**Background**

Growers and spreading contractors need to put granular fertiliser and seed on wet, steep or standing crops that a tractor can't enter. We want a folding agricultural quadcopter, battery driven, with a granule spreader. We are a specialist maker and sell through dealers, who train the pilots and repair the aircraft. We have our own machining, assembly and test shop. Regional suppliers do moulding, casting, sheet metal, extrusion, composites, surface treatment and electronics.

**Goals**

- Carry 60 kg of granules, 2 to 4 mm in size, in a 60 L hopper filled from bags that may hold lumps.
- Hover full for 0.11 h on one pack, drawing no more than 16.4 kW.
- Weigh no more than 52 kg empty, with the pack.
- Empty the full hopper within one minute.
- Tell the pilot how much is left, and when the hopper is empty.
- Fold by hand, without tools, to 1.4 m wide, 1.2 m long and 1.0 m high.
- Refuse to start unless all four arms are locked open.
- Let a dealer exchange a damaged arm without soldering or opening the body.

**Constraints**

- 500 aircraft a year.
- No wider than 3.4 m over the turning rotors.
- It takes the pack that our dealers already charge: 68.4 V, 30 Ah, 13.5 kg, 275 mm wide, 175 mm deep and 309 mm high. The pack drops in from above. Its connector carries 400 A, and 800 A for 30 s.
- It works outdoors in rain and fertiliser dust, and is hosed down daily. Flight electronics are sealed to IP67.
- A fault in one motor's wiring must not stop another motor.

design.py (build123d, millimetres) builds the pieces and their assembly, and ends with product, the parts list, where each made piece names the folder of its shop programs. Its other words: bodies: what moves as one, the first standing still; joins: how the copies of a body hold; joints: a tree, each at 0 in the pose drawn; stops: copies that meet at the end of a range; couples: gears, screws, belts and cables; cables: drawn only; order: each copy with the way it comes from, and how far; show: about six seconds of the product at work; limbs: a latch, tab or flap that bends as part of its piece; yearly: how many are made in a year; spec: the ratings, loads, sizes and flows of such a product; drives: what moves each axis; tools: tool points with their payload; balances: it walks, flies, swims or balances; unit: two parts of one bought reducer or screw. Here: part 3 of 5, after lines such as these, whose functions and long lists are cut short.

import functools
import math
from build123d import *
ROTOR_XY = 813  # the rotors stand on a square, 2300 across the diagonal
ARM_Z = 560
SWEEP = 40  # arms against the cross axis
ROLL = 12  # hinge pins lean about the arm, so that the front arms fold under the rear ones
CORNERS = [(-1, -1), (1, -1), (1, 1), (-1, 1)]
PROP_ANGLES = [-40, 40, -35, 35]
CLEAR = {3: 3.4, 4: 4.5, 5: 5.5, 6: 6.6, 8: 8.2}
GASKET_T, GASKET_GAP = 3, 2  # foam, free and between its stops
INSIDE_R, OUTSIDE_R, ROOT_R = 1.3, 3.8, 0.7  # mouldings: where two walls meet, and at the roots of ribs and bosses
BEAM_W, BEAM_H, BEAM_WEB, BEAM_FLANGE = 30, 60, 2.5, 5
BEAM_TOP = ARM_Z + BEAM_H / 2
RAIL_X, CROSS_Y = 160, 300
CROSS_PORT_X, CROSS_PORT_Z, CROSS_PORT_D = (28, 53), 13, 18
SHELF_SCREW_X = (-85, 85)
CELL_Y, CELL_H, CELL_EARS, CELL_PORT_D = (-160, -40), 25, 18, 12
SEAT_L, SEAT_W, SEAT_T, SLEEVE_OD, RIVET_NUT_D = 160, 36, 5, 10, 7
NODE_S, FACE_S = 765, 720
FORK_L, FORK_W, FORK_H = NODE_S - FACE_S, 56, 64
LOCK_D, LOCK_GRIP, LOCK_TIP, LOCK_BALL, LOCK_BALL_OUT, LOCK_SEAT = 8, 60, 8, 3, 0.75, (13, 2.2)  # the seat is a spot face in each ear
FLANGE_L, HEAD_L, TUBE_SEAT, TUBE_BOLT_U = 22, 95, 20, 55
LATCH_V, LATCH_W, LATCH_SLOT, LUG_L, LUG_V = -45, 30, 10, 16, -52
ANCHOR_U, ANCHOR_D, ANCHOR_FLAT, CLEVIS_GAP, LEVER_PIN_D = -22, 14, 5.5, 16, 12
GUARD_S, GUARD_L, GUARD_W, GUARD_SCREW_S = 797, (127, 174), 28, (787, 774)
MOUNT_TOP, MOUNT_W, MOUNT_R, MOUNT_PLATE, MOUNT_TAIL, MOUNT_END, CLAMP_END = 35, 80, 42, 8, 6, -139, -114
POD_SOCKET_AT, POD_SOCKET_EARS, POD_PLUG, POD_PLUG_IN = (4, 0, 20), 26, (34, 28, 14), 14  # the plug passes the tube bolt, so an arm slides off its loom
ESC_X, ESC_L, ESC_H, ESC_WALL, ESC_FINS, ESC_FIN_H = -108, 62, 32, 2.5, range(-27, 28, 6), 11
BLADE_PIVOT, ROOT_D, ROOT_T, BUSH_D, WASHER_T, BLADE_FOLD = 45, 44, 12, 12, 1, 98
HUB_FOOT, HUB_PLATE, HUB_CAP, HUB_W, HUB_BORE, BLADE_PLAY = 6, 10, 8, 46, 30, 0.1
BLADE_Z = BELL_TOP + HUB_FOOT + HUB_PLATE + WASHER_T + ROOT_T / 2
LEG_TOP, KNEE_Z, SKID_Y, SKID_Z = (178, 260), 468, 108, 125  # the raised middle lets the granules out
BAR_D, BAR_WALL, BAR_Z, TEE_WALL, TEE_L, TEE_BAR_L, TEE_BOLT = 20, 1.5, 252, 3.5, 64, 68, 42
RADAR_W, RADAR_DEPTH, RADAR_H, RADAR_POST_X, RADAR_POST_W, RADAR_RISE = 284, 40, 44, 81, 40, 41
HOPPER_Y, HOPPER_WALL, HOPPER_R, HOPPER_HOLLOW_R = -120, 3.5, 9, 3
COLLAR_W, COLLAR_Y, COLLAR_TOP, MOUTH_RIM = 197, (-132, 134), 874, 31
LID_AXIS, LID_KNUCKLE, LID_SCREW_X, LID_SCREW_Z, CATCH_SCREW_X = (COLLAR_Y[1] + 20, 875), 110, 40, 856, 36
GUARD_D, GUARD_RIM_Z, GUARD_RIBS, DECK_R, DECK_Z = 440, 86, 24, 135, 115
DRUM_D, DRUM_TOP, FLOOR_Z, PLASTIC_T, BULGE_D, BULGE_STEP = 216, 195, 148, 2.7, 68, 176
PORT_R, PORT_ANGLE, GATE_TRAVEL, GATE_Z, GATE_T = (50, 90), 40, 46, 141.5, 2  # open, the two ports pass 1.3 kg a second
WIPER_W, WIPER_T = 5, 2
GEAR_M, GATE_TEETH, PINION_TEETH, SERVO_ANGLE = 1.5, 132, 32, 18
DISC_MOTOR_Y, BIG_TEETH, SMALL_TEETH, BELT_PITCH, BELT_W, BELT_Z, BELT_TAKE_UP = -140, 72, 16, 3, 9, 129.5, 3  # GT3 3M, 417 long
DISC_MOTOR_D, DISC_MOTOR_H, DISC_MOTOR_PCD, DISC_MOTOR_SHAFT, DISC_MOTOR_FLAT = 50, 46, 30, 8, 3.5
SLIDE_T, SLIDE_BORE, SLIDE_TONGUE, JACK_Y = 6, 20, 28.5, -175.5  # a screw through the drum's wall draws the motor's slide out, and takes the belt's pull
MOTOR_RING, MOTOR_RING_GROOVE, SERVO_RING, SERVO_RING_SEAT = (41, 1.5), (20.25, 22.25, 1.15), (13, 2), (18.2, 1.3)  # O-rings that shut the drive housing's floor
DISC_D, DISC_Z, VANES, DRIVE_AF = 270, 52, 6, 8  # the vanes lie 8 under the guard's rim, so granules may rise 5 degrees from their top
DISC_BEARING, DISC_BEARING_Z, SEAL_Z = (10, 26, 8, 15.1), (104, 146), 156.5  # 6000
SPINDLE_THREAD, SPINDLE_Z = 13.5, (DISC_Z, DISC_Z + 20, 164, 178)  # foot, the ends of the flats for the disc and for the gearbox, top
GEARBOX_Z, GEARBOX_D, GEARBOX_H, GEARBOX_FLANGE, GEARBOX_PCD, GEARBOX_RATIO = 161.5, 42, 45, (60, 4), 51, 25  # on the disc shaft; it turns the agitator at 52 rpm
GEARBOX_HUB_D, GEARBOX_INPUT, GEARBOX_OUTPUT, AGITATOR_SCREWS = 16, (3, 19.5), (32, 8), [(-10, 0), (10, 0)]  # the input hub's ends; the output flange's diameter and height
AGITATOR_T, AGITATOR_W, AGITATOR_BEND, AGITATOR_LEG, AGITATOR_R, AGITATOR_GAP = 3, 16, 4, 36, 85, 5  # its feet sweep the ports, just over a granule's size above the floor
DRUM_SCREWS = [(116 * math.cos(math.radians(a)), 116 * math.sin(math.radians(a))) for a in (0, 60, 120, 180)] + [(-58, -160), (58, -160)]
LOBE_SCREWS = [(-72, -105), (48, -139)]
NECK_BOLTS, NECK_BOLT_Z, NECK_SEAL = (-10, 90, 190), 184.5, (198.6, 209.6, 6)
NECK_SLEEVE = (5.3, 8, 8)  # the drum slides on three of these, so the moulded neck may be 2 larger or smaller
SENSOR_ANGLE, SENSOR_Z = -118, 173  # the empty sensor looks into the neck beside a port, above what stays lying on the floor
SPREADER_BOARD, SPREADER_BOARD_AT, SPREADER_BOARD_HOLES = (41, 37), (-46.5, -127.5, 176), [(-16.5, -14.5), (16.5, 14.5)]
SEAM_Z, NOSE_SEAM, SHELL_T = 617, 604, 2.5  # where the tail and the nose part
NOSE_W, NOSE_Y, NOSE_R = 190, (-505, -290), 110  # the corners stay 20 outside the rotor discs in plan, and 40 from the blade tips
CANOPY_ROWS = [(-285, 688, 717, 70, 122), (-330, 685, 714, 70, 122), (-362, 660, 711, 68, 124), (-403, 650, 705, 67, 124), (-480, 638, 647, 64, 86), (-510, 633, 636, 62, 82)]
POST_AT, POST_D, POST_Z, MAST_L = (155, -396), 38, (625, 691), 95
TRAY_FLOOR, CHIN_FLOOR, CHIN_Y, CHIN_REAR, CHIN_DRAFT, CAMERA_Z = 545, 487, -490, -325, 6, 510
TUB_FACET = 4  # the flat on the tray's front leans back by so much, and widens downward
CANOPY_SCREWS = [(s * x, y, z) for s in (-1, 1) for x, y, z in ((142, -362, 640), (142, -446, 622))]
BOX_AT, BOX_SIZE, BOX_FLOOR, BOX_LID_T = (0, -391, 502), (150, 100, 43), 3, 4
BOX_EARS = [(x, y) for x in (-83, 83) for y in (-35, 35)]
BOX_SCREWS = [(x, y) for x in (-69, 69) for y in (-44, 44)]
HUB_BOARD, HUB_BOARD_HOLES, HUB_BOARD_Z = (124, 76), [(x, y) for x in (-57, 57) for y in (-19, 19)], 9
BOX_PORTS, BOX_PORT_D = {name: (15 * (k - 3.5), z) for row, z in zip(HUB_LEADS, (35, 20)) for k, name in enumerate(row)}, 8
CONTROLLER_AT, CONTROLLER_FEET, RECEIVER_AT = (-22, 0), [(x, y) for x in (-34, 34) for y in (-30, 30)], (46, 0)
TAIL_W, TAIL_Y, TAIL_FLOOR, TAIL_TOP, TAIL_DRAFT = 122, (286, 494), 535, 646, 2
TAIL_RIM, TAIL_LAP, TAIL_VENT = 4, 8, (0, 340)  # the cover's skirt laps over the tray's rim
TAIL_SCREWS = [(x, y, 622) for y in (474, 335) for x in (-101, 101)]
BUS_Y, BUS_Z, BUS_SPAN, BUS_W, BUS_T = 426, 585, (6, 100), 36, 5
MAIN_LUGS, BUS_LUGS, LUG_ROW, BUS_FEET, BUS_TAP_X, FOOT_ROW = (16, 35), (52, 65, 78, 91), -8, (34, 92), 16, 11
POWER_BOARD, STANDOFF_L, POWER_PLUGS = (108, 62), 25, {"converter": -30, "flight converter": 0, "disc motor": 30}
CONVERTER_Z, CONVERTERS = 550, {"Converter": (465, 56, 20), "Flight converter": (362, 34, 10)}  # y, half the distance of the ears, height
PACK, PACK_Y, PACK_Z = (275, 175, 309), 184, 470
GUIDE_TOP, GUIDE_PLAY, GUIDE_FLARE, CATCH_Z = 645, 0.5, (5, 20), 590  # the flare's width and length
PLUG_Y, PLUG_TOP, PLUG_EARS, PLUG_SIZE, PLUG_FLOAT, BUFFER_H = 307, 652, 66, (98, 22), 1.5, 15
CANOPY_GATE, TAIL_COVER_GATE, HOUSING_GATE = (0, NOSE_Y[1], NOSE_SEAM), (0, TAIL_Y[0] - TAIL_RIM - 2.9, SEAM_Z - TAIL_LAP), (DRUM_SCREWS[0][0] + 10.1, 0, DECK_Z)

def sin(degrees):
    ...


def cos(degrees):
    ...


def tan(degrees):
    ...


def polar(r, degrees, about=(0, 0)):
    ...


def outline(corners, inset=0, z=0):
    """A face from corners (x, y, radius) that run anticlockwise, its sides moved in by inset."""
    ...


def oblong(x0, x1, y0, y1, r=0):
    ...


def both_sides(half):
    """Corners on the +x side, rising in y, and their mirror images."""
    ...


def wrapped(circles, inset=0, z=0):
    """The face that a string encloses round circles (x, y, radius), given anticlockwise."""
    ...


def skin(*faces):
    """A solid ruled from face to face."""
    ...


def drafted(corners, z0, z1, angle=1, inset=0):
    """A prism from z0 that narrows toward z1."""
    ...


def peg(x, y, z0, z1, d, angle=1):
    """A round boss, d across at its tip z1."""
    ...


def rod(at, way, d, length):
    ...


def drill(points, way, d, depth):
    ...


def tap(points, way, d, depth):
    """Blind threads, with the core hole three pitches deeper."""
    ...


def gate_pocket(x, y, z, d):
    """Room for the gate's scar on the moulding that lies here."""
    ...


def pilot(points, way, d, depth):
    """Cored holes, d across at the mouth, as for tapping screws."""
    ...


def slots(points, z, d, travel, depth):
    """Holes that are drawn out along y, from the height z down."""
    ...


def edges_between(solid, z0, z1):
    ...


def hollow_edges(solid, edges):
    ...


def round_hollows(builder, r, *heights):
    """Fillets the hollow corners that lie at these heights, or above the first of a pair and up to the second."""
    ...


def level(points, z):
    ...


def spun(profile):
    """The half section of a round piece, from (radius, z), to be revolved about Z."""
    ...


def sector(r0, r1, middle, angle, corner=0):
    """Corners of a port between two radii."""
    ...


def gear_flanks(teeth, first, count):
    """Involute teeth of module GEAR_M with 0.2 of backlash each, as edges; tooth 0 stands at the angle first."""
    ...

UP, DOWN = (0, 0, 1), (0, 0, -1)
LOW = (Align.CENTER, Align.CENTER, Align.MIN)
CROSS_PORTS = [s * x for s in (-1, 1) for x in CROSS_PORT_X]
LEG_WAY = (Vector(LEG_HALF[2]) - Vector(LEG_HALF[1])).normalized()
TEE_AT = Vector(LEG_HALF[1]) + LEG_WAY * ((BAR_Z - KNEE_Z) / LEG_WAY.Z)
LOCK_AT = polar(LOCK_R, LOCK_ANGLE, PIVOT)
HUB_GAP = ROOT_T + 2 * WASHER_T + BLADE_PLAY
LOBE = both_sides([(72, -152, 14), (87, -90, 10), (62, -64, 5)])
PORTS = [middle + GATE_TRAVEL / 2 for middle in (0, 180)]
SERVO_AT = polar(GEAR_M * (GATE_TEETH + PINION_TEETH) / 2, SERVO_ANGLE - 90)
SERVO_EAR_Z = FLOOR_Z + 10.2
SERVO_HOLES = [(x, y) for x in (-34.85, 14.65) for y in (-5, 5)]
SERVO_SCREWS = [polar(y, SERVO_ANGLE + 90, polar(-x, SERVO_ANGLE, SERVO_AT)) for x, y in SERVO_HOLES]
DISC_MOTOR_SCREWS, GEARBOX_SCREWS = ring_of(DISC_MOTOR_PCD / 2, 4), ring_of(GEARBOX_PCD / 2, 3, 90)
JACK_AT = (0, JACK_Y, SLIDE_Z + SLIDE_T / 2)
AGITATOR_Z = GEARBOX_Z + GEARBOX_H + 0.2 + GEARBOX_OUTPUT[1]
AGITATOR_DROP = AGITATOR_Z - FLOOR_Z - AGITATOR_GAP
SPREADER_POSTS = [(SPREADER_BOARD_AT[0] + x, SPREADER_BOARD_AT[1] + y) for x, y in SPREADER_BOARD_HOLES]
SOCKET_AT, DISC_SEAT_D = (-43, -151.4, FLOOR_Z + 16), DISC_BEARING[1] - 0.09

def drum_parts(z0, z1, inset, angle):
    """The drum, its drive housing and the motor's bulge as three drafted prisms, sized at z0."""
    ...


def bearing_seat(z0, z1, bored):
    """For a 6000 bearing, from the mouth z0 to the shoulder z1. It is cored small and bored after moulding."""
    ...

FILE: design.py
def make_spreader_housing(drilled=True):
    under, seat = FLOOR_Z - PLASTIC_T, DISC_BEARING_Z[1] + DISC_BEARING[2]
    inner, outer, depth = MOTOR_RING_GROOVE
    r = DRUM_D / 2
    partition = outline([(0, under), (r + 2, under), (r + 2, FLOOR_Z), (r - 0.5, FLOOR_Z, INSIDE_R), (r - 1, DRUM_TOP + 1), (0, DRUM_TOP + 1)])
    with BuildPart() as drum:
        add(drum_parts(DECK_Z, DRUM_TOP, 0, 0.6))
        round_hollows(drum, INSIDE_R, (DECK_Z, DRUM_TOP))
        add([peg(x, y, DECK_Z, DECK_Z + 3, 20, 2) for x, y in DRUM_SCREWS])
        add(peg(0, DISC_MOTOR_Y, DECK_Z, BULGE_STEP, BULGE_D, 0.6))
        add(drafted(oblong(-6, 6, JACK_Y - (JACK_AT[2] - DECK_Z - 3.5) * tan(0.6), DISC_MOTOR_Y, 1), DECK_Z, FLOOR_Z, 0.6))  # seat of the jack screw
        add(drum_parts(DECK_Z, under, 2.5, 0.6), mode=Mode.SUBTRACT)
        bowl, *rooms = [room.fillet(INSIDE_R, room.edges().group_by(Axis.Z)[0]) for room in drum_parts(DRUM_TOP, FLOOR_Z, 3, 0.6)]
        add(bowl, mode=Mode.SUBTRACT)
        add([room - Solid.revolve(Plane.XZ * partition, 360, Axis.Z) for room in rooms], mode=Mode.SUBTRACT)
        round_hollows(drum, INSIDE_R, under)
        add([peg(0, 0, FLOOR_Z - 1, seat + 2, 32), peg(0, 0, seat, SEAL_Z + 7, 27.5), peg(0, 0, FLOOR_Z - 1, GATE_Z - 0.5, 32.6)])
        add([peg(x, y, FLOOR_Z - 1, SERVO_EAR_Z - 2.5, 6) for x, y in SERVO_SCREWS])
        add([peg(x, y, FLOOR_Z - 1, GEARBOX_Z, 7.5) for x, y in GEARBOX_SCREWS])
        add([peg(x, y, FLOOR_Z - 1, SPREADER_BOARD_AT[2], 6, 0.6) for x, y in SPREADER_POSTS])
        add([peg(x, y, FLOOR_Z - 1, DRUM_TOP + GASKET_GAP, 5.8, 0.6) for x, y in LOBE_SCREWS])
        fillet([e for e in hollow_edges(drum.solid(), edges_between(drum.part, FLOOR_Z - 0.1, FLOOR_Z + 0.1)) if e.is_closed], ROOT_R)
        add([drafted(sector(*PORT_R, middle, PORT_ANGLE, 4), FLOOR_Z + 1, under - 1, 3) for middle in PORTS], mode=Mode.SUBTRACT)
        bearing_seat(GATE_Z - 0.5, seat, drilled)
        drill([(0, 0, seat)], UP, 19, 5)
        drill([(0, 0, SEAL_Z)], UP, 22, 10)
        slots([(0, DISC_MOTOR_Y)], FLOOR_Z, 16.2, BELT_TAKE_UP, PLASTIC_T)  # the motor slides to tension the belt
        slots([(x, y + DISC_MOTOR_Y) for x, y in DISC_MOTOR_SCREWS], FLOOR_Z, CLEAR[3], BELT_TAKE_UP, PLASTIC_T)
        add(Pos(0, DISC_MOTOR_Y, FLOOR_Z) * (rod((0, 0, 0), DOWN, 2 * outer, depth) - rod((0, 0, 0), DOWN, 2 * inner, depth)), mode=Mode.SUBTRACT)
        drill([(*SERVO_AT, FLOOR_Z)], DOWN, SERVO_RING[0] + 0.4, PLASTIC_T)
        drill([(*SERVO_AT, FLOOR_Z)], DOWN, *SERVO_RING_SEAT)
        pilot(level(GEARBOX_SCREWS, GEARBOX_Z), DOWN, 2.9, 13)
        drill(level(DRUM_SCREWS, DECK_Z), UP, 3.9, 3)
        drill(level(SERVO_SCREWS, SERVO_EAR_Z - 2.5), DOWN, 2.3, 8)
        drill(level(SPREADER_POSTS, SPREADER_BOARD_AT[2]), DOWN, 2.3, 9)
        drill(level(LOBE_SCREWS, DRUM_TOP + GASKET_GAP), DOWN, 2.3, 9)
        pilot(level(SPREADER_POSTS + LOBE_SCREWS, under), UP, 3.5, 19)
        if drilled:
            for a in NECK_BOLTS:
                drill([(*polar(DRUM_D / 2, a), NECK_BOLT_Z)], (-cos(a), -sin(a), 0), NECK_SLEEVE[1] + 0.2, 6)
            drill([Vector(SOCKET_AT) - (0, 1, 0)], (0, 1, 0), 12.3, 5)
            drill([Vector(JACK_AT) - (0, 1, 0)], (0, 1, 0), CLEAR[4], 7)
    return drum.part


DRIVE_COVER_T = 2


def drive_plan(inset=0):
    with BuildSketch() as plan:
        add(outline(LOBE, 0.8 + inset))
        with Locations((0, DISC_MOTOR_Y)):
            Circle(33.2 - inset)
        Circle(DRUM_D / 2 - 2.5 + inset, mode=Mode.SUBTRACT)
    return plan.sketch


def make_drive_cover():
    """Takes the disc motor's heat out into the rotors' wash."""
    with BuildPart() as cover:
        extrude(drive_plan(), DRIVE_COVER_T)
        drill(level(LOBE_SCREWS, 0), UP, CLEAR[3], DRIVE_COVER_T)
    return cover.part


def make_drive_gasket():
    with BuildPart() as gasket:
        extrude(drive_plan(), GASKET_T)
        extrude(drive_plan(5), GASKET_T, mode=Mode.SUBTRACT)
    return gasket.part


def make_gate_wiper():
    """Round a port, between the floor and the gate."""
    port = sector(*PORT_R, 0, PORT_ANGLE, 4)
    with BuildPart() as wiper:
        extrude(outline(port, -WIPER_W), WIPER_T)
        extrude(outline(port), WIPER_T, mode=Mode.SUBTRACT)
    return wiper.part


def make_gate():
    """Shut as drawn; it opens anticlockwise."""
    step = 360 / GATE_TEETH
    behind = math.ceil(GATE_TRAVEL / step) + 2
    teeth = gear_flanks(GATE_TEETH, SERVO_ANGLE - 90 - behind * step, behind + 3)
    start, end = teeth[0] @ 0, teeth[-1] @ 1
    with BuildPart() as gate:
        with BuildSketch():
            add(Face(Wire([*teeth, Edge.make_three_point_arc(end, (0, end.length, 0), start)])))
            Circle(16.6, mode=Mode.SUBTRACT)
            for middle in PORTS:
                add(outline(sector(*PORT_R, middle - GATE_TRAVEL, PORT_ANGLE, 4)), mode=Mode.SUBTRACT)
        extrude(amount=GATE_T)
    return gate.part


def make_gate_pinion():
    with BuildPart() as pinion:
        extrude(Face(Wire(gear_flanks(PINION_TEETH, 90 + 180 / PINION_TEETH, PINION_TEETH))), 3.5)
        drill([(0, 0, 3.5)], DOWN, 5.9, 2)
        drill([(0, 0, 0)], UP, 3.2, 3)
    return pinion.part


def make_servo_case():
    with BuildPart() as case:
        extrude(outline(oblong(-30.3, 10.1, -10, 10, 1), z=-26.7), 36.7)
        extrude(outline(oblong(-37.35, 17.15, -10, 10, 1.6)), 2.5)
        drill(level(SERVO_HOLES, 0), UP, 3.2, 2.5)
        add(rod((0, 0, 10), UP, 13, 1.6))
        drill([(0, 0, 11.6)], DOWN, 6.1, 2)
    return case.part


def make_servo_output():
    with BuildPart() as output:
        add(rod((0, 0, 9.6), UP, 5.9, 5.8))
        drill([(0, 0, 15.4)], DOWN, 3, 5.3)
    return output.part


def make_disc_motor_case():
    with BuildPart() as case:
        Cylinder(DISC_MOTOR_D / 2, DISC_MOTOR_H, align=LOW)
        chamfer(case.edges().sort_by(Axis.Z)[-1], 2)
        add(rod((0, 0, 0), DOWN, 16, 2))
        drill([(0, 0, -2)], UP, DISC_MOTOR_SHAFT + 0.1, 28)
        drill(level(DISC_MOTOR_SCREWS, 0), UP, 3, 7)
    return case.part


def make_disc_motor_shaft():
    with BuildPart() as shaft:
        add(rod((0, 0, 26), DOWN, DISC_MOTOR_SHAFT, 26 + FLOOR_Z - BELT_Z - PULLEY_HUB[0]))
        extrude(outline(oblong(-5, 5, DISC_MOTOR_FLAT, 5), z=-12), -30, mode=Mode.SUBTRACT)
    return shaft.part


def make_motor_slide():
    """The disc motor's four screws clamp the housing's floor between it and the motor. The jack screw goes into its tongue."""
    with BuildPart() as slide:
        extrude(wrapped([(x, y, 5) for x, y in DISC_MOTOR_SCREWS[:3]] + [(s * 3, 2 - SLIDE_TONGUE, 2) for s in (-1, 1)]), SLIDE_T)
        drill([(0, 0, 0)], UP, SLIDE_BORE, SLIDE_T)
        drill(level(DISC_MOTOR_SCREWS, 0), UP, CLEAR[3], SLIDE_T)
        tap([(0, -SLIDE_TONGUE, SLIDE_T / 2)], (0, 1, 0), 4, 8)
    return slide.part


def pulley_r(teeth):
    return teeth * BELT_PITCH / math.pi / 2 - 0.38


PULLEY_HUB, PULLEY_SCREW_Z, PULLEY_FLAT, FLAT_L = (-9.5, -1.5), -5.5, 5.5, 9


def make_pulley(teeth, bore, hub, flange):
    """From the belt's lower edge. The hub points away from the motor, so that the belt runs close to its bearing."""
    r = pulley_r(teeth)
    with BuildPart() as pulley:
        with BuildSketch(Plane.XY.offset(-0.5)):
            Circle(r)
            with PolarLocations(r - 0.3, teeth):
                Circle(0.9, mode=Mode.SUBTRACT)
        extrude(amount=BELT_W + 1)
        add([rod((0, 0, z), UP, 2 * (r + flange), 1) for z in (-1.5, BELT_W + 0.5)])
        add(rod((0, 0, PULLEY_HUB[0]), UP, hub, PULLEY_HUB[1] - PULLEY_HUB[0]))
        drill([(0, 0, PULLEY_HUB[0])], UP, bore, 30)
        drill([(0, 0, PULLEY_SCREW_Z)], (0, 1, 0), 4, hub)
    return pulley.part


def make_belt():
    wheels = [(0, 0, pulley_r(BIG_TEETH)), (0, DISC_MOTOR_Y, pulley_r(SMALL_TEETH))]
    with BuildPart() as belt:
        extrude(wrapped(wheels, -1.2), BELT_W)
        extrude(wrapped(wheels), BELT_W, mode=Mode.SUBTRACT)
    return belt.part


SPINDLE_PROFILE = [(0, SPINDLE_Z[0]), (4.7, SPINDLE_Z[0]), (5, SPINDLE_Z[0] + 0.5), (5, DISC_BEARING_Z[0] + DISC_BEARING[2]), (6, DISC_BEARING_Z[0] + DISC_BEARING[2]), (6, DISC_BEARING_Z[1] - 0.2),
                   (5, DISC_BEARING_Z[1] - 0.2), (5, SPINDLE_Z[3] - 0.5), (4.7, SPINDLE_Z[3]), (0, SPINDLE_Z[3])]


def double_d(play):
    with BuildSketch() as hole:
        Circle(5 + play)
        Rectangle(DRIVE_AF + 2 * play, 20, mode=Mode.INTERSECT)
    return hole.sketch


def make_disc_shaft():
    foot, disc, gearbox, top = SPINDLE_Z
    with BuildPart() as shaft:
        revolve(spun(SPINDLE_PROFILE))
        for x0, x1 in ((-8, -DRIVE_AF / 2), (DRIVE_AF / 2, 8)):
            for z0, z1 in ((foot, disc), (gearbox, top)):
                extrude(outline(oblong(x0, x1, -8, 8), z=z0), z1 - z0, mode=Mode.SUBTRACT)
        extrude(outline(oblong(-8, 8, PULLEY_FLAT, 8), z=BELT_Z + PULLEY_SCREW_Z), FLAT_L / 2, both=True, mode=Mode.SUBTRACT)
        tap([(0, 0, foot)], UP, 5, SPINDLE_THREAD)
    return shaft.part


def make_spreading_disc():
    r, hub = DISC_D / 2, SPINDLE_Z[1] - DISC_Z
    with BuildPart() as disc:
        revolve(Plane.XZ * outline([(0, 0), (r, 0), (r - 0.1, 3), (12, 3, 3), (8.5, 6, 3), (8, hub), (0, hub)]))
        vane = drafted([(26, -1.3, 1), (r - 3, -21.3, 1), (r - 3, -18.7, 1), (26, 1.3, 1)], 2, hub, 1)
        add([vane.rotate(Axis.Z, k * 360 / VANES) for k in range(VANES)])
        round_hollows(disc, INSIDE_R, 3)
        extrude(double_d(0.05), hub, mode=Mode.SUBTRACT)
    return disc.part


def make_gearbox_case():
    """Stands on three posts of the housing, and is centred by the boss of the shaft seal."""
    with BuildPart() as case:
        Cylinder(GEARBOX_D / 2, GEARBOX_H, align=LOW)
        chamfer(case.edges().sort_by(Axis.Z)[-1], 2)
        add(rod((0, 0, 0), UP, *GEARBOX_FLANGE))
        drill([(0, 0, 0)], UP, 27.8, 2.3)
        drill([(0, 0, 0)], UP, GEARBOX_HUB_D + 0.1, GEARBOX_H)
        drill(level(GEARBOX_SCREWS, 0), UP, 3.9, GEARBOX_FLANGE[1])
    return case.part


def make_gearbox_input():
    low, high = GEARBOX_INPUT
    with BuildPart() as hub:
        add(rod((0, 0, low), UP, GEARBOX_HUB_D, high - low))
        extrude(double_d(0.05), high - 2, mode=Mode.SUBTRACT)
    return hub.part


def make_gearbox_output():
    low, top = GEARBOX_INPUT[1] + 0.5, AGITATOR_Z - GEARBOX_Z
    with BuildPart() as output:
        add(rod((0, 0, low), UP, GEARBOX_HUB_D, top - low))
        add(rod((0, 0, top), DOWN, *GEARBOX_OUTPUT))
        drill(level(AGITATOR_SCREWS, top), DOWN, 4, 7)
    return output.part


def make_agitator():
    """A strip bent to a hat over the gearbox, from the face that lies on its output. Its legs stir the neck, and its feet sweep both ports."""
    t, r, leg, drop = AGITATOR_T, AGITATOR_BEND, AGITATOR_LEG, AGITATOR_DROP
    hat = both_sides([(leg, 0, r), (leg, -drop, r + t), (AGITATOR_R, -drop), (AGITATOR_R, t - drop), (leg + t, t - drop, r), (leg + t, t, r + t)])
    with BuildPart() as agitator:
        extrude(Plane.XZ * outline(hat), AGITATOR_W / 2, both=True)
        drill(level(AGITATOR_SCREWS, 0), UP, CLEAR[4], t)
    return agitator.part


def make_empty_sensor():
    """Reads the granules through the walls of the drum and the neck."""
    with BuildPart() as sensor:
        Box(22, 8, 20, align=LOW)
    return sensor.part


def make_board(size, holes, d):
    with BuildPart() as board:
        extrude(outline(oblong(-size[0] / 2, size[0] / 2, -size[1] / 2, size[1] / 2, 2)), 1.6)
        drill(level(holes, 0), UP, d, 1.6)
    return board.part


POWER_BOARD_HOLES = [(s * BUS_TAP_X, 0) for s in (1, -1)]


def make_spreader_board():
    return make_board(SPREADER_BOARD, SPREADER_BOARD_HOLES, 3.2)


def make_hub_board():
    return make_board(HUB_BOARD, HUB_BOARD_HOLES, 3.2)


def make_power_board():
    return make_board(POWER_BOARD, POWER_BOARD_HOLES, 4.3)


# Nose

NOSE_PLAN = both_sides([(NOSE_W, NOSE_Y[0], NOSE_R), (NOSE_W, NOSE_Y[1], 28)])
BEAM_FACE = CROSS_Y + BEAM_W / 2
TUB_PLAN = both_sides([(NOSE_W - 2, NOSE_Y[0] + 2, NOSE_R - 2), (NOSE_W - 2, -384, 25), (128, -BEAM_FACE - 0.8, 15)])
CHIN_PLAN = both_sides([(44, CHIN_Y, 40), (129, CHIN_Y + 30, 22), (129, CHIN_REAR, 22)])
POSTS = [(s * POST_AT[0], POST_AT[1]) for s in (-1, 1)]
CAMERA_SCREW_X = 21


def canopy_body(t):
    """t inside the skin. The posts' feet are rounded on the skin, and the eaves in the room behind it."""
    def section(y, deck, ridge, top, foot):
        return Plane.XZ.offset(-y) * outline(both_sides([(210, 590), (210, deck), (foot, deck, 22), (top, ridge, 12)]), t)
    rim = skin(*[outline(NOSE_PLAN, inset + t, z) for inset, z in ((0, NOSE_SEAM - bool(t)), (0.4, NOSE_SEAM + 12 - 0.3 * t), (15, NOSE_SEAM + 38 - 0.3 * t), (19, 730))])
    low, high = POST_Z
    posts = [Solid.revolve(Plane.XZ * outline([(0, low), (POST_D / 2 + 1 - t, low), (POST_D / 2 - 1 - t, high - t, 5 - t), (0, high - t)]), 360, Axis.Z).moved(Pos(x, y)) for x, y in POSTS]
    roof = skin(*[section(*row) for row in CANOPY_ROWS])
    if not t:
        deck = roof.fuse(*posts).solid()
        deck = deck.fillet(INSIDE_R, [e for e in hollow_edges(deck, deck.edges()) if posts[e.center().X > 0].distance_to(e @ 0.5) < 0.01])
        return (rim & deck).fuse(*posts)
    if t != SHELL_T:
        return (rim & roof).fuse(*posts)
    rim = rim.fillet(8, edges_between(rim, NOSE_SEAM + 20, NOSE_SEAM + 50))
    room = (rim & roof).solid()
    eaves = [e for e in room.edges() if all(solid.shell().distance_to(e @ 0.5) < 0.01 for solid in (rim, roof))]
    return room.fillet(INSIDE_R, [e for e in eaves if not CANOPY_ROWS[2][0] < e.center().Y < CANOPY_ROWS[1][0]]).fuse(*posts)


def make_canopy():
    with BuildPart() as canopy:
        add(canopy_body(0))
        add(canopy_body(SHELL_T), mode=Mode.SUBTRACT)
        add([canopy_body(1) & peg(x, y, 690, z, 7, 0.6) for x, y, z in CANOPY_SCREWS])
        pilot(CANOPY_SCREWS, UP, 2.9, 17)
    return canopy.part


def tray_body(t):
    tub = skin(outline(TUB_PLAN, t, NOSE_SEAM - 1 + 2 * bool(t)), outline(TUB_PLAN, t + 1, TRAY_FLOOR + 6 + 0.4 * t), outline(TUB_PLAN, 7 + 0.4 * t, TRAY_FLOOR + t))
    front = NOSE_Y[0] + t
    tub &= Solid.extrude(Plane.YZ.offset(-2 * NOSE_W) * outline([(front + 2.3, NOSE_SEAM + 2), (front + 2.3 + TUB_FACET, TRAY_FLOOR - 2), (0, TRAY_FLOOR - 2), (0, NOSE_SEAM + 2)]), (4 * NOSE_W, 0, 0))
    if not t:
        tub = tub.fillet(20, [e for e in tub.edges() if e.center().Y < front + 8 and e.bounding_box().size.Z > 40])  # the facet's sides
    taper = lambda z: t + (TRAY_FLOOR - z) * tan(CHIN_DRAFT)
    chin = skin(*[outline(CHIN_PLAN, taper(z), z) for z in (TRAY_FLOOR + 4, CHIN_FLOOR + 5 + 0.4 * t)], outline(CHIN_PLAN, taper(CHIN_FLOOR) + 5 - 0.6 * t, CHIN_FLOOR + t))
    if t:
        tub = tub.fillet(INSIDE_R, edges_between(tub, TRAY_FLOOR, TRAY_FLOOR + 8))
        chin = chin.fillet(INSIDE_R, edges_between(chin, CHIN_FLOOR, CHIN_FLOOR + 8))
    return tub.fuse(chin)


def heel_ribs(side, reach, bottom):
    """Under a push from above, a tray leans on the cross beam's face with these."""
    add([drafted(oblong(x - 1.6, x + 1.6, *sorted((side * (BEAM_FACE + 0.05), side * reach))), BEAM_TOP + 1, bottom, 0.6) for x in SHELF_SCREW_X])


def shelf_wells(y, seam):
    """Two cups reach down from a tray's shelf to the cross beam, each with a web to the tub's wall."""
    points = [(x, y) for x in SHELF_SCREW_X]
    add([drafted(oblong(x - 1.6, x + 1.6, *sorted((y, math.copysign(BEAM_FACE + 2.3, y)))), seam - 1, BEAM_TOP, 0.6) for x in SHELF_SCREW_X])
    add([peg(x, y, seam - 1, BEAM_TOP, 17) for x, y in points])
    add([peg(x, y, seam + 1, BEAM_TOP + 3, 12.2) for x, y in points], mode=Mode.SUBTRACT)
    drill(level(points, BEAM_TOP), UP, CLEAR[5], 3)


def cover_wells(points, floor):
    """Cups rise from a tray's floor to the bosses of its cover."""
    add([peg(x, y, floor + 1, z, 12.5) for x, y, z in points])
    add([peg(x, y, floor - 1, z - 3, 8) for x, y, z in points], mode=Mode.SUBTRACT)
    drill(points, DOWN, 3.9, 3)


NOSE_CAMERA = Plane((0, CHIN_Y + (TRAY_FLOOR - CAMERA_Z) * tan(CHIN_DRAFT), CAMERA_Z), x_dir=(1, 0, 0), z_dir=(0, -cos(CHIN_DRAFT), -sin(CHIN_DRAFT)))
TAIL_CAMERA = Plane((0, TAIL_Y[1] - 2 - (SEAM_Z - 1 - 590) * tan(TAIL_DRAFT), 590), x_dir=(-1, 0, 0), z_dir=(0, cos(TAIL_DRAFT), -sin(TAIL_DRAFT)))
PAYLOAD_PORT = (-104, BOX_AT[1])


def tray_holes(camera, side):
    """Holes that are drilled after moulding: for the camera, and for the harness at the cross beam."""
    holes = [(camera.from_local_coords((x, 0, 0)), -camera.z_dir, d) for x, d in ((-CAMERA_SCREW_X, CLEAR[3]), (0, 8), (CAMERA_SCREW_X, CLEAR[3]))]
    return holes + [(Vector(x, side * BEAM_FACE, ARM_Z + CROSS_PORT_Z), Vector(0, side, 0), CROSS_PORT_D - 3) for x in CROSS_PORTS]

def make_nose_tray(drilled=True):
    ears = [(BOX_AT[0] + x, BOX_AT[1] + y) for x, y in BOX_EARS]
    with BuildPart() as tray:
        add(tray_body(0))
        add(drafted(NOSE_PLAN, NOSE_SEAM, NOSE_SEAM - 3))
        shelf_wells(-CROSS_Y, NOSE_SEAM)
        round_hollows(tray, INSIDE_R, TRAY_FLOOR, (BEAM_TOP, NOSE_SEAM))
        heel_ribs(-1, 330, 532)
        add(tray_body(SHELL_T), mode=Mode.SUBTRACT)
        cover_wells(CANOPY_SCREWS, TRAY_FLOOR)
        add([peg(x, y, CHIN_FLOOR + 1, BOX_AT[2], 7.5) for x, y in ears])
        add(peg(*PAYLOAD_PORT, CHIN_FLOOR + 1, CHIN_FLOOR + 7, 18))
        round_hollows(tray, ROOT_R, CHIN_FLOOR + SHELL_T, TRAY_FLOOR + SHELL_T)
        pilot(level(ears, BOX_AT[2]), DOWN, 2.9, 12)
        drill(level(POSTS, TRAY_FLOOR), UP, CLEAR[4], SHELL_T)
        drill([(*PAYLOAD_PORT, CHIN_FLOOR)], UP, 12 if drilled else 10, 7)
        drill([(0, CHIN_Y + 35, CHIN_FLOOR)], UP, 4, SHELL_T)  # drain
        add(gate_pocket(*CANOPY_GATE, 20), mode=Mode.SUBTRACT)
        for at, way, d in tray_holes(NOSE_CAMERA, -1) if drilled else []:
            drill([at - way], way, d, 7)
    return tray.part


def make_camera():
    """Camera between two lamps; z is its line of sight."""
    with BuildPart() as camera:
        extrude(outline(oblong(-29, 29, -12, 12, 4)), 12)
        add([rod((0, -2, 12), UP, 16, 6), *[rod((s * 19, 2, 12), UP, 12, 2) for s in (-1, 1)]])
        drill([(0, -2, 18)], DOWN, 11, 1.5)
        drill([(s * CAMERA_SCREW_X, 0, 0) for s in (-1, 1)], UP, 3, 7)
    return camera.part


def make_avionics_box():
    (length, width, height), (x, y) = BOX_SIZE, BOX_SCREWS[-1]
    room = [(x - 6, -width / 2 + 3, 4.5), (x - 6, 6 - y, 1), (length / 2 - 3, 6 - y, 4.5), (length / 2 - 3, y - 6, 4.5), (x - 6, y - 6, 1), (x - 6, width / 2 - 3, 4.5)]
    with BuildPart() as box:
        extrude(outline(oblong(-length / 2 - 15, length / 2 + 15, -width / 2, width / 2, 6)), BOX_FLOOR)
        extrude(outline(oblong(-length / 2, length / 2, -width / 2, width / 2, 6)), height)
        extrude(outline(both_sides(room), z=BOX_FLOOR), height, mode=Mode.SUBTRACT)
        add([rod(p, UP, 8, HUB_BOARD_Z) for p in level(HUB_BOARD_HOLES, 0)])
        add([rod(p, UP, 5.5, GASKET_GAP) for p in level(BOX_SCREWS, height)])  # the lid's stops
        tap(level(HUB_BOARD_HOLES, HUB_BOARD_Z), DOWN, 3, 5.5)
        drill(level(BOX_EARS, 0), UP, 3.9, BOX_FLOOR)
        tap(level(BOX_SCREWS, height + GASKET_GAP), DOWN, 3, 8)
        drill([(x, -width / 2, z) for x, z in BOX_PORTS.values()], (0, 1, 0), BOX_PORT_D, 4)
    return box.part


RECEIVER_SCREWS = [(RECEIVER_AT[0], s * 32) for s in (-1, 1)]
DAMPERS = [(CONTROLLER_AT[0] + x, CONTROLLER_AT[1] + y) for x, y in CONTROLLER_FEET]


def make_avionics_lid():
    length, width, _ = BOX_SIZE
    with BuildPart() as lid:
        extrude(outline(oblong(-length / 2, length / 2, -width / 2, width / 2, 6)), BOX_LID_T)
        drill(level(BOX_SCREWS, 0), UP, CLEAR[3], BOX_LID_T)
        drill(level(DAMPERS + RECEIVER_SCREWS, 0), UP, 3, BOX_LID_T)
    return lid.part


def make_avionics_gasket():
    """It covers the whole lid, and with it the lid's tapped holes."""
    length, width, _ = BOX_SIZE
    with BuildPart() as gasket:
        extrude(outline(oblong(-length / 2, length / 2, -width / 2, width / 2, 6)), GASKET_T)
        drill(level(BOX_SCREWS, 0), UP, 5.5, GASKET_T)
    return gasket.part


def make_damper():
    with BuildPart() as damper:
        Cylinder(4, 8, align=LOW)
        add(rod((0, 0, 0), DOWN, 3, 4))
        drill([(0, 0, 8)], DOWN, 3, 6)
    return damper.part


def make_flight_controller():
    with BuildPart() as controller:
        extrude(outline(oblong(-39, 39, -35, 35, 4)), 3)
        extrude(outline(oblong(-28, 28, -35, 35, 3)), 20)
        with Locations(*[(x, 0, 20) for x in range(-24, 25, 6)]):
            Box(2, 62, 6, align=LOW)
        drill(level(CONTROLLER_FEET, 0), UP, CLEAR[3], 3)
    return controller.part


def make_receiver():
    with BuildPart() as receiver:
        extrude(outline(oblong(-16, 16, -37, 37, 4)), 3)
        extrude(outline(oblong(-16, 16, -27, 27, 3)), 16)
        drill([(0, y, 0) for _, y in RECEIVER_SCREWS], UP, CLEAR[3], 3)
    return receiver.part


def make_rtk_antenna():
    with BuildPart() as antenna:
        Cylinder(14, 42, align=LOW)
        fillet(antenna.edges().sort_by(Axis.Z)[-1], 4)
        add(rod((0, 0, 0), DOWN, 4, 6))
    return antenna.part


def make_standoff(length, stud=0):
    """M4, 7 across flats."""
    with BuildPart() as standoff:
        with BuildSketch():
            RegularPolygon(3.5, 6, major_radius=False)
        extrude(amount=length)
        drill([(0, 0, length)], DOWN, 4, 10)
        if stud:
            add(rod((0, 0, 0), DOWN, 4, stud))
        else:
            drill([(0, 0, 0)], UP, 4, 10)
    return standoff.part


# Tail and battery

TAIL_PLAN = oblong(-TAIL_W, TAIL_W, *TAIL_Y, 14)
TAIL_TUB = oblong(-TAIL_W + 2, TAIL_W - 2, BEAM_FACE + 0.1, TAIL_Y[1] - 2, 12)
BUS_POSTS = [(s * x, BUS_Y + FOOT_ROW) for s in (1, -1) for x in BUS_FEET]
CONVERTER_SCREWS = [(s * ears, y) for y, ears, _ in CONVERTERS.values() for s in (-1, 1)]
PLUG_SCREWS = [(s * PLUG_EARS, PLUG_Y) for s in (-1, 1)]


def make_tail_tray(drilled=True):
    with BuildPart() as tray:
        add(drafted(TAIL_TUB, SEAM_Z - 1, TAIL_FLOOR, TAIL_DRAFT))
        fillet(tray.edges().group_by(Axis.Z)[0], OUTSIDE_R)
        add(drafted(TAIL_PLAN, SEAM_Z, SEAM_Z - 3, 1, -TAIL_RIM))
        shelf_wells(CROSS_Y, SEAM_Z)
        round_hollows(tray, INSIDE_R, (BEAM_TOP, SEAM_Z))
        heel_ribs(1, 320, TAIL_FLOOR + 5)
        add(drafted(TAIL_TUB, SEAM_Z + 1, TAIL_FLOOR + SHELL_T, TAIL_DRAFT, SHELL_T - 2 * tan(TAIL_DRAFT)), mode=Mode.SUBTRACT)
        round_hollows(tray, INSIDE_R, TAIL_FLOOR + SHELL_T)
        cover_wells(TAIL_SCREWS, TAIL_FLOOR)
        add(drafted(oblong(-1.5, 1.5, BUS_Y - BUS_W / 2 - 12, BUS_Y + BUS_W / 2), TAIL_FLOOR + 1, BUS_Z + 18, 0.55))  # between the poles
        add([peg(x, y, TAIL_FLOOR + 1, BUS_Z, 7.5) for x, y in BUS_POSTS] + [peg(x, y, TAIL_FLOOR + 1, CONVERTER_Z, 7.5) for x, y in CONVERTER_SCREWS])
        round_hollows(tray, ROOT_R, TAIL_FLOOR + SHELL_T)
        pilot(level(BUS_POSTS, BUS_Z), DOWN, 2.9, 13)
        pilot(level(BUS_POSTS, TAIL_FLOOR), UP, 5.5, BUS_Z - TAIL_FLOOR - 16)
        pilot(level(CONVERTER_SCREWS, CONVERTER_Z), DOWN, 2.9, 12)
        drill(level(PLUG_SCREWS, SEAM_Z), DOWN, CLEAR[4], 3)
        drill([(*TAIL_VENT, TAIL_FLOOR)], UP, 20, SHELL_T)
        for at, way, d in tray_holes(TAIL_CAMERA, 1) if drilled else []:
            drill([at - way], way, d, 7)
    return tray.part


def plug_plan(out=0):
    return oblong(-PLUG_SIZE[0] / 2 - out, PLUG_SIZE[0] / 2 + out, -PLUG_SIZE[1] / 2 - out, PLUG_SIZE[1] / 2 + out, 3 + out)


def make_tail_cover():
    """Its ledge presses the gasket onto the tray's rim, until the bosses meet the tray's cups."""
    ledge, hem = SEAM_Z + GASKET_GAP, SEAM_Z - TAIL_LAP
    with BuildPart() as cover:
        add(drafted(TAIL_PLAN, ledge, TAIL_TOP, 3))
        fillet(cover.edges().group_by(Axis.Z)[-1], 4)
        add(drafted(TAIL_PLAN, hem, ledge + SHELL_T, 1, -TAIL_RIM - 2.9))
        add(drafted(TAIL_PLAN, hem, ledge, 1, -TAIL_RIM - 0.6), mode=Mode.SUBTRACT)
        add(drafted(TAIL_PLAN, ledge, TAIL_TOP - SHELL_T, 3, SHELL_T), mode=Mode.SUBTRACT)
        round_hollows(cover, INSIDE_R, ledge, ledge + SHELL_T, TAIL_TOP - SHELL_T)
        add([peg(x, y, TAIL_TOP - 1, z, 7) for x, y, z in TAIL_SCREWS])
        add([drafted(oblong(x - 1, x + 1, 350, 470), TAIL_TOP - 1, TAIL_TOP + 3, 3) for x in range(-60, 61, 20)])
        round_hollows(cover, ROOT_R, TAIL_TOP - SHELL_T, TAIL_TOP)
        pilot(TAIL_SCREWS, UP, 2.9, 21)
        add(Pos(0, PLUG_Y) * drafted(plug_plan(PLUG_FLOAT + 0.2), TAIL_TOP - 3, TAIL_TOP + 1, 3), mode=Mode.SUBTRACT)
    return cover.part


def make_tail_gasket():
    with BuildPart() as gasket:
        extrude(outline(TAIL_PLAN, 0.9 - TAIL_RIM), GASKET_T)
        extrude(outline(TAIL_PLAN, SHELL_T), GASKET_T, mode=Mode.SUBTRACT)
    return gasket.part


BLADES_X, BLADE_SIZE, TONGUE_SIZE = [s * x for s in (1, -1) for x in (14, 23, 32, 41)], (3, 14, 16), (10, 14, 22)
CONTACTS, PLUG_SKIRT = [*[(x, BLADE_SIZE) for x in BLADES_X], (0, TONGUE_SIZE)], 4.5
PLUG_Z, PLUG_FLANGE = SEAM_Z + BUFFER_H, TAIL_TOP - SHELL_T - 0.7 * GASKET_T


def make_battery_socket():
    """Floats on two rubber buffers. Its contacts are dead without the pack, and stand on a plinth that sheds water and granules.
    Four blades carry each pole; the tongue between them enters first, centres the socket and carries the pack's data."""
    top, under = PLUG_TOP - PLUG_Z, SEAM_Z + 3 - PLUG_Z
    with BuildPart() as socket:
        extrude(outline(plug_plan(), z=under), top - under)
        extrude(outline(plug_plan(5)), PLUG_FLANGE - PLUG_Z)
        extrude(outline(oblong(-PLUG_EARS - 8, PLUG_EARS + 8, -8, 8, 6)), 4)
        for x, (across, along, length) in CONTACTS:
            blade = oblong(x - across / 2, x + across / 2, -along / 2, along / 2)
            add(skin(outline(blade, z=top), outline(blade, z=top + length - across / 2 - 1), outline(blade, across / 4, top + length)))
        drill([(x, 0, 0) for x, _ in PLUG_SCREWS], UP, CLEAR[4], 4)
    return socket.part


def make_socket_collar():
    with BuildPart() as collar:
        extrude(outline(plug_plan(5)), GASKET_T)
        extrude(outline(plug_plan()), GASKET_T, mode=Mode.SUBTRACT)
    return collar.part


def make_socket_buffer():
    with BuildPart() as buffer:
        Cylinder(7.5, BUFFER_H, align=LOW)
        drill([(0, 0, 0)], UP, 4, 5.8)
        drill([(0, 0, BUFFER_H)], DOWN, 4, 5.8)
    return buffer.part


def make_battery():
    """Its live contacts lie deep in narrow slots that open downward, inside a skirt that laps over the socket's plinth."""
    (w, depth, h), nose, reach = PACK, PLUG_TOP - PACK_Z + 0.5, PLUG_Y - PACK_Y
    barb = CATCH_Z - PACK_Z - 0.1
    with BuildPart() as pack:
        extrude(outline(oblong(-w / 2, w / 2, -depth / 2, depth / 2, 10)), h - 22)
        chamfer(pack.edges().group_by(Axis.Z)[0], 3)
        with Locations(*[(x, s * depth / 2, 30) for x in range(-105, 106, 30) for s in (-1, 1) if s < 0 or abs(x) > 60]):
            Box(10, 8, 220, align=LOW, mode=Mode.SUBTRACT)
        add(drafted(oblong(-69, 69, -55, 55, 12), h - 22, h - 46, 8), mode=Mode.SUBTRACT)  # leaves 38 under the handle, for a gloved hand
        extrude(Plane.XZ * outline([(-90, h - 23), (-70, h - 23), (-66, h - 8), (66, h - 8), (70, h - 23), (90, h - 23), (80, h, 6), (-80, h, 6)]), 14, both=True)
        extrude(outline(oblong(-55, 55, 60, reach + 15, 6), z=nose - PLUG_SKIRT), 45 + PLUG_SKIRT)
        add(Pos(0, reach) * drafted(plug_plan(1.5), nose - PLUG_SKIRT, nose, 12), mode=Mode.SUBTRACT)
        for x, (across, along, length) in CONTACTS:
            slot = oblong(x - across / 2, x + across / 2, reach - along / 2 - 0.2, reach + along / 2 + 0.2)
            add(skin(outline(slot, -2, nose), outline(slot, z=nose + 3), outline(slot, z=nose + length + 1)), mode=Mode.SUBTRACT)
        for s in (-1, 1):  # sprung catches, drawn in by the handle's trigger
            extrude(outline(oblong(*sorted((s * (w / 2 - 6), s * (w / 2 - 2))), -17, 17), z=barb - 16), 70, mode=Mode.SUBTRACT)
            for y0, y1, z0, z1 in ((-17, -15, barb - 16, barb + 54), (15, 17, barb - 16, barb + 54), (-17, 17, barb - 16, barb - 14)):
                extrude(outline(oblong(*sorted((s * (w / 2 - 3), s * w)), y0, y1), z=z0), z1 - z0, mode=Mode.SUBTRACT)
            extrude(Plane.XZ * outline([(s * (w / 2 - 1), barb - 13), (s * (w / 2 + 2.2), barb - 1), (s * (w / 2 + 2.2), barb), (s * (w / 2 - 1), barb)][::s]), 14, both=True)
    return pack.part


BUS_THREADS = [*[(x, LUG_ROW, 8) for x in MAIN_LUGS], *[(x, LUG_ROW, 5) for x in BUS_LUGS], (BUS_TAP_X, FOOT_ROW, 4)]


def make_busbar():
    """The plus bar; turned over, it is the minus bar."""
    with BuildPart() as bar:
        extrude(outline(oblong(*BUS_SPAN, -BUS_W / 2, BUS_W / 2, 3)), BUS_T)
        drill([(x, FOOT_ROW, 0) for x in BUS_FEET], UP, 3.9, BUS_T)
        for x, y, d in BUS_THREADS:
            drill([(x, y, 0)], UP, d, BUS_T)
    return bar.part


SMALL_LUG, MAIN_LUG = (5, 10, 2, 8, 18), (8, 17, 3.5, 13, 32)  # screw, palm's width and thickness, barrel, length from the screw


def make_cable_lug(screw, width, t, barrel, length):
    """The lead leaves toward -y."""
    neck = width / 2 + 2
    with BuildPart() as lug:
        extrude(outline([(-width / 2, -neck - 2), (width / 2, -neck - 2), (width / 2, width / 2, 0.49 * width), (-width / 2, width / 2, 0.49 * width)]), t)
        add(rod((0, -neck, barrel / 2), (0, -1, 0), barrel, length - neck))
        drill([(0, -neck - 3, barrel / 2)], (0, -1, 0), barrel - 2, length)
        drill([(0, 0, 0)], UP, screw + 0.3, t)
    return lug.part


def make_converter(name):
    _, ears, height = CONVERTERS[name]
    with BuildPart() as converter:
        extrude(outline(oblong(-ears - 6, ears + 6, -18, 18, 3)), 3)
        extrude(outline(oblong(8 - ears, ears - 8, -18, 18, 2)), height)
        with Locations(*[(0, y, height) for y in range(-15, 16, 6)]):
            Box(2 * ears - 20, 2, height / 4, align=LOW)
        drill([(s * ears, 0, 0) for s in (-1, 1)], UP, 3.9, 3)
    return converter.part


# Standard parts

def make_screw(standard):
    kind, size = standard.split()
    d, length = map(float, size.lstrip("M").split("x"))
    head, high = {"ISO4762": ({3: 5.5, 4: 7, 5: 8.5, 6: 10}.get(d), d), "ISO7380": ({3: 5.7, 4: 7.6, 5: 9.5, 6: 10.5, 8: 14}.get(d), 0.55 * d), "TAPPING": (1.9 * d, 0.83 * d)}[kind]
    crown = {"ISO4762": [(head / 2, 0.9 * high), (0.45 * head, high)], "ISO7380": [(head / 2, 0.15 * high), (0.45 * head, 0.4 * high), (0.2 * head, high)], "TAPPING": [(head / 2, 0.58 * high), (0.34 * head, high)]}[kind]
    tip = [(0.1 * d, -length), (d / 2, 0.8 * d - length)] if kind == "TAPPING" else [(0.38 * d, -length), (d / 2, 0.12 * d - length)]
    with BuildPart() as screw:
        revolve(spun([(0, -length), *tip, (d / 2, 0), (head / 2, 0), *crown, (0, high)]))
        with BuildSketch(Plane.XY.offset(high)):
            RegularPolygon((0.4 if kind == "ISO4762" else 0.3) * d, 6, major_radius=False)
        extrude(amount=-0.55 * high, mode=Mode.SUBTRACT)
    return screw.part


def make_lock_nut(d):
    flats, body, high = {4: (7, 3.2, 5), 5: (8, 4.7, 6.2), 6: (10, 5.2, 7)}[d]
    with BuildPart() as nut:
        with BuildSketch():
            RegularPolygon(flats / 2, 6, major_radius=False)
        extrude(amount=body)
        Cylinder(0.46 * flats, high, align=LOW)
        drill([(0, 0, 0)], UP, d, high)
    return nut.part


def make_ring(bore, outside, height, z=0):
    """Washers, sleeves, bearing rings, set screws and dowels."""
    with BuildPart() as ring:
        add(rod((0, 0, z), UP, outside, height))
        if bore:
            drill([(0, 0, z)], UP, bore, height)
    return ring.part


def make_o_ring(bore, cord):
    with BuildPart() as ring:
        Torus((bore + cord) / 2, cord / 2)
    return ring.part


def make_rivet_nut(length):
    """M5 with a flat head, swollen into its hole. The collar that folds behind the wall is left out"""
    r, end = RIVET_NUT_D / 2, 1 - length
    with BuildPart() as nut:
        revolve(spun([(2.8, 1), (5, 1), (5, 0), (r, 0), (r, end + 0.4), (r - 0.4, end), (2.5, end), (2.5, end + 5.5), (2.8, end + 5.5)]))
    return nut.part


def make_panel_nut():
    with BuildPart() as nut:
        with BuildSketch():
            RegularPolygon(7.5, 6, major_radius=False)
            Circle(6, mode=Mode.SUBTRACT)
        extrude(amount=2.5)
    return nut.part


def make_grommet(hole, wall):
    """Pushed in from the wall's outer face, z = 0; its inner lip is a cone."""
    r, lip = hole / 2, 2
    with BuildPart() as grommet:
        revolve(Plane.XZ * outline([(r - 2, -wall - lip), (r - 0.5, -wall - lip), (r + 1, -wall), (r, -wall), (r, 0), (r + 2.5, 0), (r + 2.5, lip, 0.8), (r - 2, lip, 0.5)]))
    return grommet.part


def make_inner_ring(bearing):
    return make_ring(bearing[0], bearing[3], bearing[2])


def make_outer_ring(bearing):
    bore, outside, width, inner = bearing
    with BuildPart() as ring:
        revolve(spun([(inner / 2 + 0.05, 0.3), (outside / 2 - 2.5, 0.3), (outside / 2 - 2.5, 0), (outside / 2, 0), (outside / 2, width), (outside / 2 - 2.5, width), (outside / 2 - 2.5, width - 0.3), (inner / 2 + 0.05, width - 0.3)]))
    return ring.part


SHAFT_SEAL_D = 10  # shaft diameter
SHAFT_SEAL_OD = 22  # outer diameter, of the housing's bore
SHAFT_SEAL_W = 7  # width
SHAFT_SEAL_DUST = 0  # dust lips: 0 for type A, 1 for type AS


def make_shaft_seal_seal():
    r, h, w = SHAFT_SEAL_D / 2, (SHAFT_SEAL_OD - SHAFT_SEAL_D) / 2, SHAFT_SEAL_W  # h is the room between shaft and housing
    ring = [(0.93, 0), (1, 0.1), (1, 0.9), (0.93, 1), (0.76, 1), (0.72, 0.95), (0.72, 0.28)]
    # the lip touches the shaft at 0.72 of the width: steep (45 deg) on the oil side, shallow (25 deg) on the air side
    lip = [(0.3, 0.28), (0.25, 0.42), (0.3, 0.56), (0.3, 0.76), (0.36, 0.8), (0.36, 0.88), (0.3, 0.95), (0.23, 0.95), (0, 0.72), (0.205, 0.28), (0.22, 0)]
    with BuildPart() as seal:
        with BuildSketch(Plane.XZ):
            with BuildLine():
                Polyline(*[(r + a * h, b * w) for a, b in ring], *[(r + a * w, b * w) for a, b in lip], close=True)
            make_face()
            with Locations((r + 0.34 * w, 0.66 * w)):
                Circle(0.07 * w)  # the garter spring, in its groove, a little to the air side of the edge
            if SHAFT_SEAL_DUST:
                with BuildLine():
                    Polyline(*[(r + a * w, b * w) for a, b in [(0.25, 0.02), (0.25, 0.2), (0, 0.1), (0, 0.04)]], close=True)
                make_face()
        revolve(axis=Axis.Z)
    return seal.part


def make_cable_gland():
    with BuildPart() as gland:
        with BuildSketch():
            RegularPolygon(7.5, 6, major_radius=False)
        extrude(amount=3.5)
        revolve(spun([(0, -8), (6, -8), (6, 5.5), (8.3, 5.5), (8.3, 17), (6, 22), (0, 22)]))
        drill([(0, 0, -8)], UP, 7, 30)
    return gland.part


def make_connector(d):
    """Panel socket with its plug; d is the thread."""
    r, length = 0.62 * d, 20
    with BuildPart() as connector:
        with BuildSketch():
            RegularPolygon(0.625 * d, 6, major_radius=False)
        extrude(amount=3)
        revolve(spun([(0, -8), (d / 2, -8), (d / 2, 4), (r, 4), (r, 13), (0.42 * d, length), (0, length)]))
    return connector.part


# Where the copies stand. Arms count front left, front right, rear right, rear left.

def facing(at, way, x=None):
    return Location(Plane(at, x_dir=x, z_dir=way))


def each(frames, *offsets):
    return [frame * offset for frame in frames for offset in offsets]


def screws(points, z, way=UP):
    """Heads that bear at the height z and look along way."""
    return [facing((x, y, z), way) for x, y in points]


def hinge_frame(sx, sy):
    out = Vector(sx * cos(SWEEP), sy * sin(SWEEP), 0)
    to_pin = Vector(sx * sin(SWEEP) * cos(ROLL), -sy * cos(SWEEP) * cos(ROLL), sy * sin(ROLL))
    return facing(Vector(sx * ROTOR_XY, sy * ROTOR_XY, ARM_Z) - out * FACE_S, out.cross(to_pin), out)


def point(frame, *xyz):
    return (frame * Pos(*xyz)).position


def heading(frame, *xyz):
    return point(frame, *xyz) - frame.position


OVER = Rot(180, 0, 0)
HINGES = [hinge_frame(*corner) for corner in CORNERS]
UPRIGHT = [1 if heading(h, *UP).Z > 0 else -1 for h in HINGES]
PODS = [facing((sx * ROTOR_XY, sy * ROTOR_XY, ARM_Z), UP, heading(h, 1, 0, 0)) for (sx, sy), h in zip(CORNERS, HINGES)]
MOTORS = each(PODS, Pos(0, 0, MOUNT_TOP))
LATCH_TAILS = each(HINGES, facing((ANCHOR_U - ANCHOR_FLAT, LATCH_V, 0), (-1, 0, 0), UP))
SAFETY_CATCHES = each(HINGES, facing((HEAD_L, 0, 0), (1, 0, 0), DOWN))
LOCK_PINS = [h * facing((*LOCK_AT, s * (FORK_H / 2 - LOCK_SEAT[1])), (0, 0, s)) for h, s in zip(HINGES, UPRIGHT)]
POD_SOCKETS = each(PODS, Pos(*POD_SOCKET_AT))
CONTROLLERS = each(MOTORS, Pos(ESC_X, 0, ESC_H - ESC_WALL) * OVER)
PROPS = [Pos(m.position) * Rot(0, 0, a) for m, a in zip(MOTORS, PROP_ANGLES)]
BLADES = each(PROPS, *[Rot(0, 0, a) * Pos(BLADE_PIVOT, 0, BLADE_Z) for a in (0, 180)])
HUB_FLOOR = -ROOT_T / 2 - WASHER_T
HUB_TOP = BLADE_Z + HUB_FLOOR + HUB_GAP + HUB_CAP
NODES = [Pos(sx * RAIL_X, sy * CROSS_Y, ARM_Z) * Rot(0 if sy > 0 else 180, 0, 0) for sx, sy in CORNERS]
SIDES = [Pos(-RAIL_X, 0, ARM_Z) * Rot(0, 180, 0), Pos(RAIL_X, 0, ARM_Z)]
CROSSES = [Pos(0, -CROSS_Y, ARM_Z) * Rot(0, 0, 180), Pos(0, CROSS_Y, ARM_Z)]
GUARDS = [pod * Pos(-GUARD_S, 0, -sy * BEAM_H / 2) * Rot(0 if sy < 0 else 180, 0, 0) for pod, (_, sy) in zip(PODS, CORNERS)]
SOCKETS = [facing((sx * LEG_TOP[0], sy * LEG_TOP[1], ARM_Z - BEAM_H / 2), DOWN, (sx, 0, 0)) for sx, sy in CORNERS]
TEES = [facing((sx * TEE_AT.X, sy * TEE_AT.Y, BAR_Z), Vector(sx, 0, 0).cross(Vector(0, -sy * LEG_WAY.Y, -LEG_WAY.Z)), (sx, 0, 0)) for sx, sy in CORNERS]
BARS = [Pos(0, -TEE_AT.Y, BAR_Z) * Rot(0, 0, 180), Pos(0, TEE_AT.Y, BAR_Z)]
RADAR = Pos(0, -TEE_AT.Y, BAR_Z + RADAR_RISE)
CELLS = [Pos(s * RAIL_X, y, BEAM_TOP) for s in (-1, 1) for y in CELL_Y]
GUIDES = [facing((s * (RAIL_X - BEAM_W / 2), PACK_Y, ARM_Z), (-s, 0, 0), (0, -s, 0)) for s in (-1, 1)]
HOPPER = Pos(0, HOPPER_Y, 0)
CATCH = HOPPER * facing((0, COLLAR_Y[0], LID_SCREW_Z), (0, -1, 0), (1, 0, 0))
LID_HINGE = HOPPER * Pos(0, *LID_AXIS)
SERVO = HOPPER * facing((*SERVO_AT, SERVO_EAR_Z), DOWN, (-cos(SERVO_ANGLE), -sin(SERVO_ANGLE), 0))
DISC_MOTOR = HOPPER * Pos(0, DISC_MOTOR_Y, FLOOR_Z)
PULLEYS = [HOPPER * Pos(0, y, BELT_Z) for y in (0, DISC_MOTOR_Y)]
NECK = [HOPPER * facing((0, 0, NECK_BOLT_Z), (cos(a), sin(a), 0)) for a in NECK_BOLTS]
GEARBOX, AGITATOR = HOPPER * Pos(0, 0, GEARBOX_Z), HOPPER * Pos(0, 0, AGITATOR_Z)
SENSOR = Rot(0, 0, SENSOR_ANGLE + 90) * Pos(0, -DRUM_D / 2 - 3.4, SENSOR_Z)
BOX = Pos(*BOX_AT)
BOX_LID = BOX * Pos(0, 0, BOX_SIZE[2] + GASKET_GAP + BOX_LID_T)
CAMERAS = [Location(NOSE_CAMERA), Location(TAIL_CAMERA)]
BUS_TOP = BUS_Z + BUS_T
POWER = Pos(0, BUS_Y + FOOT_ROW, BUS_TOP + STANDOFF_L)
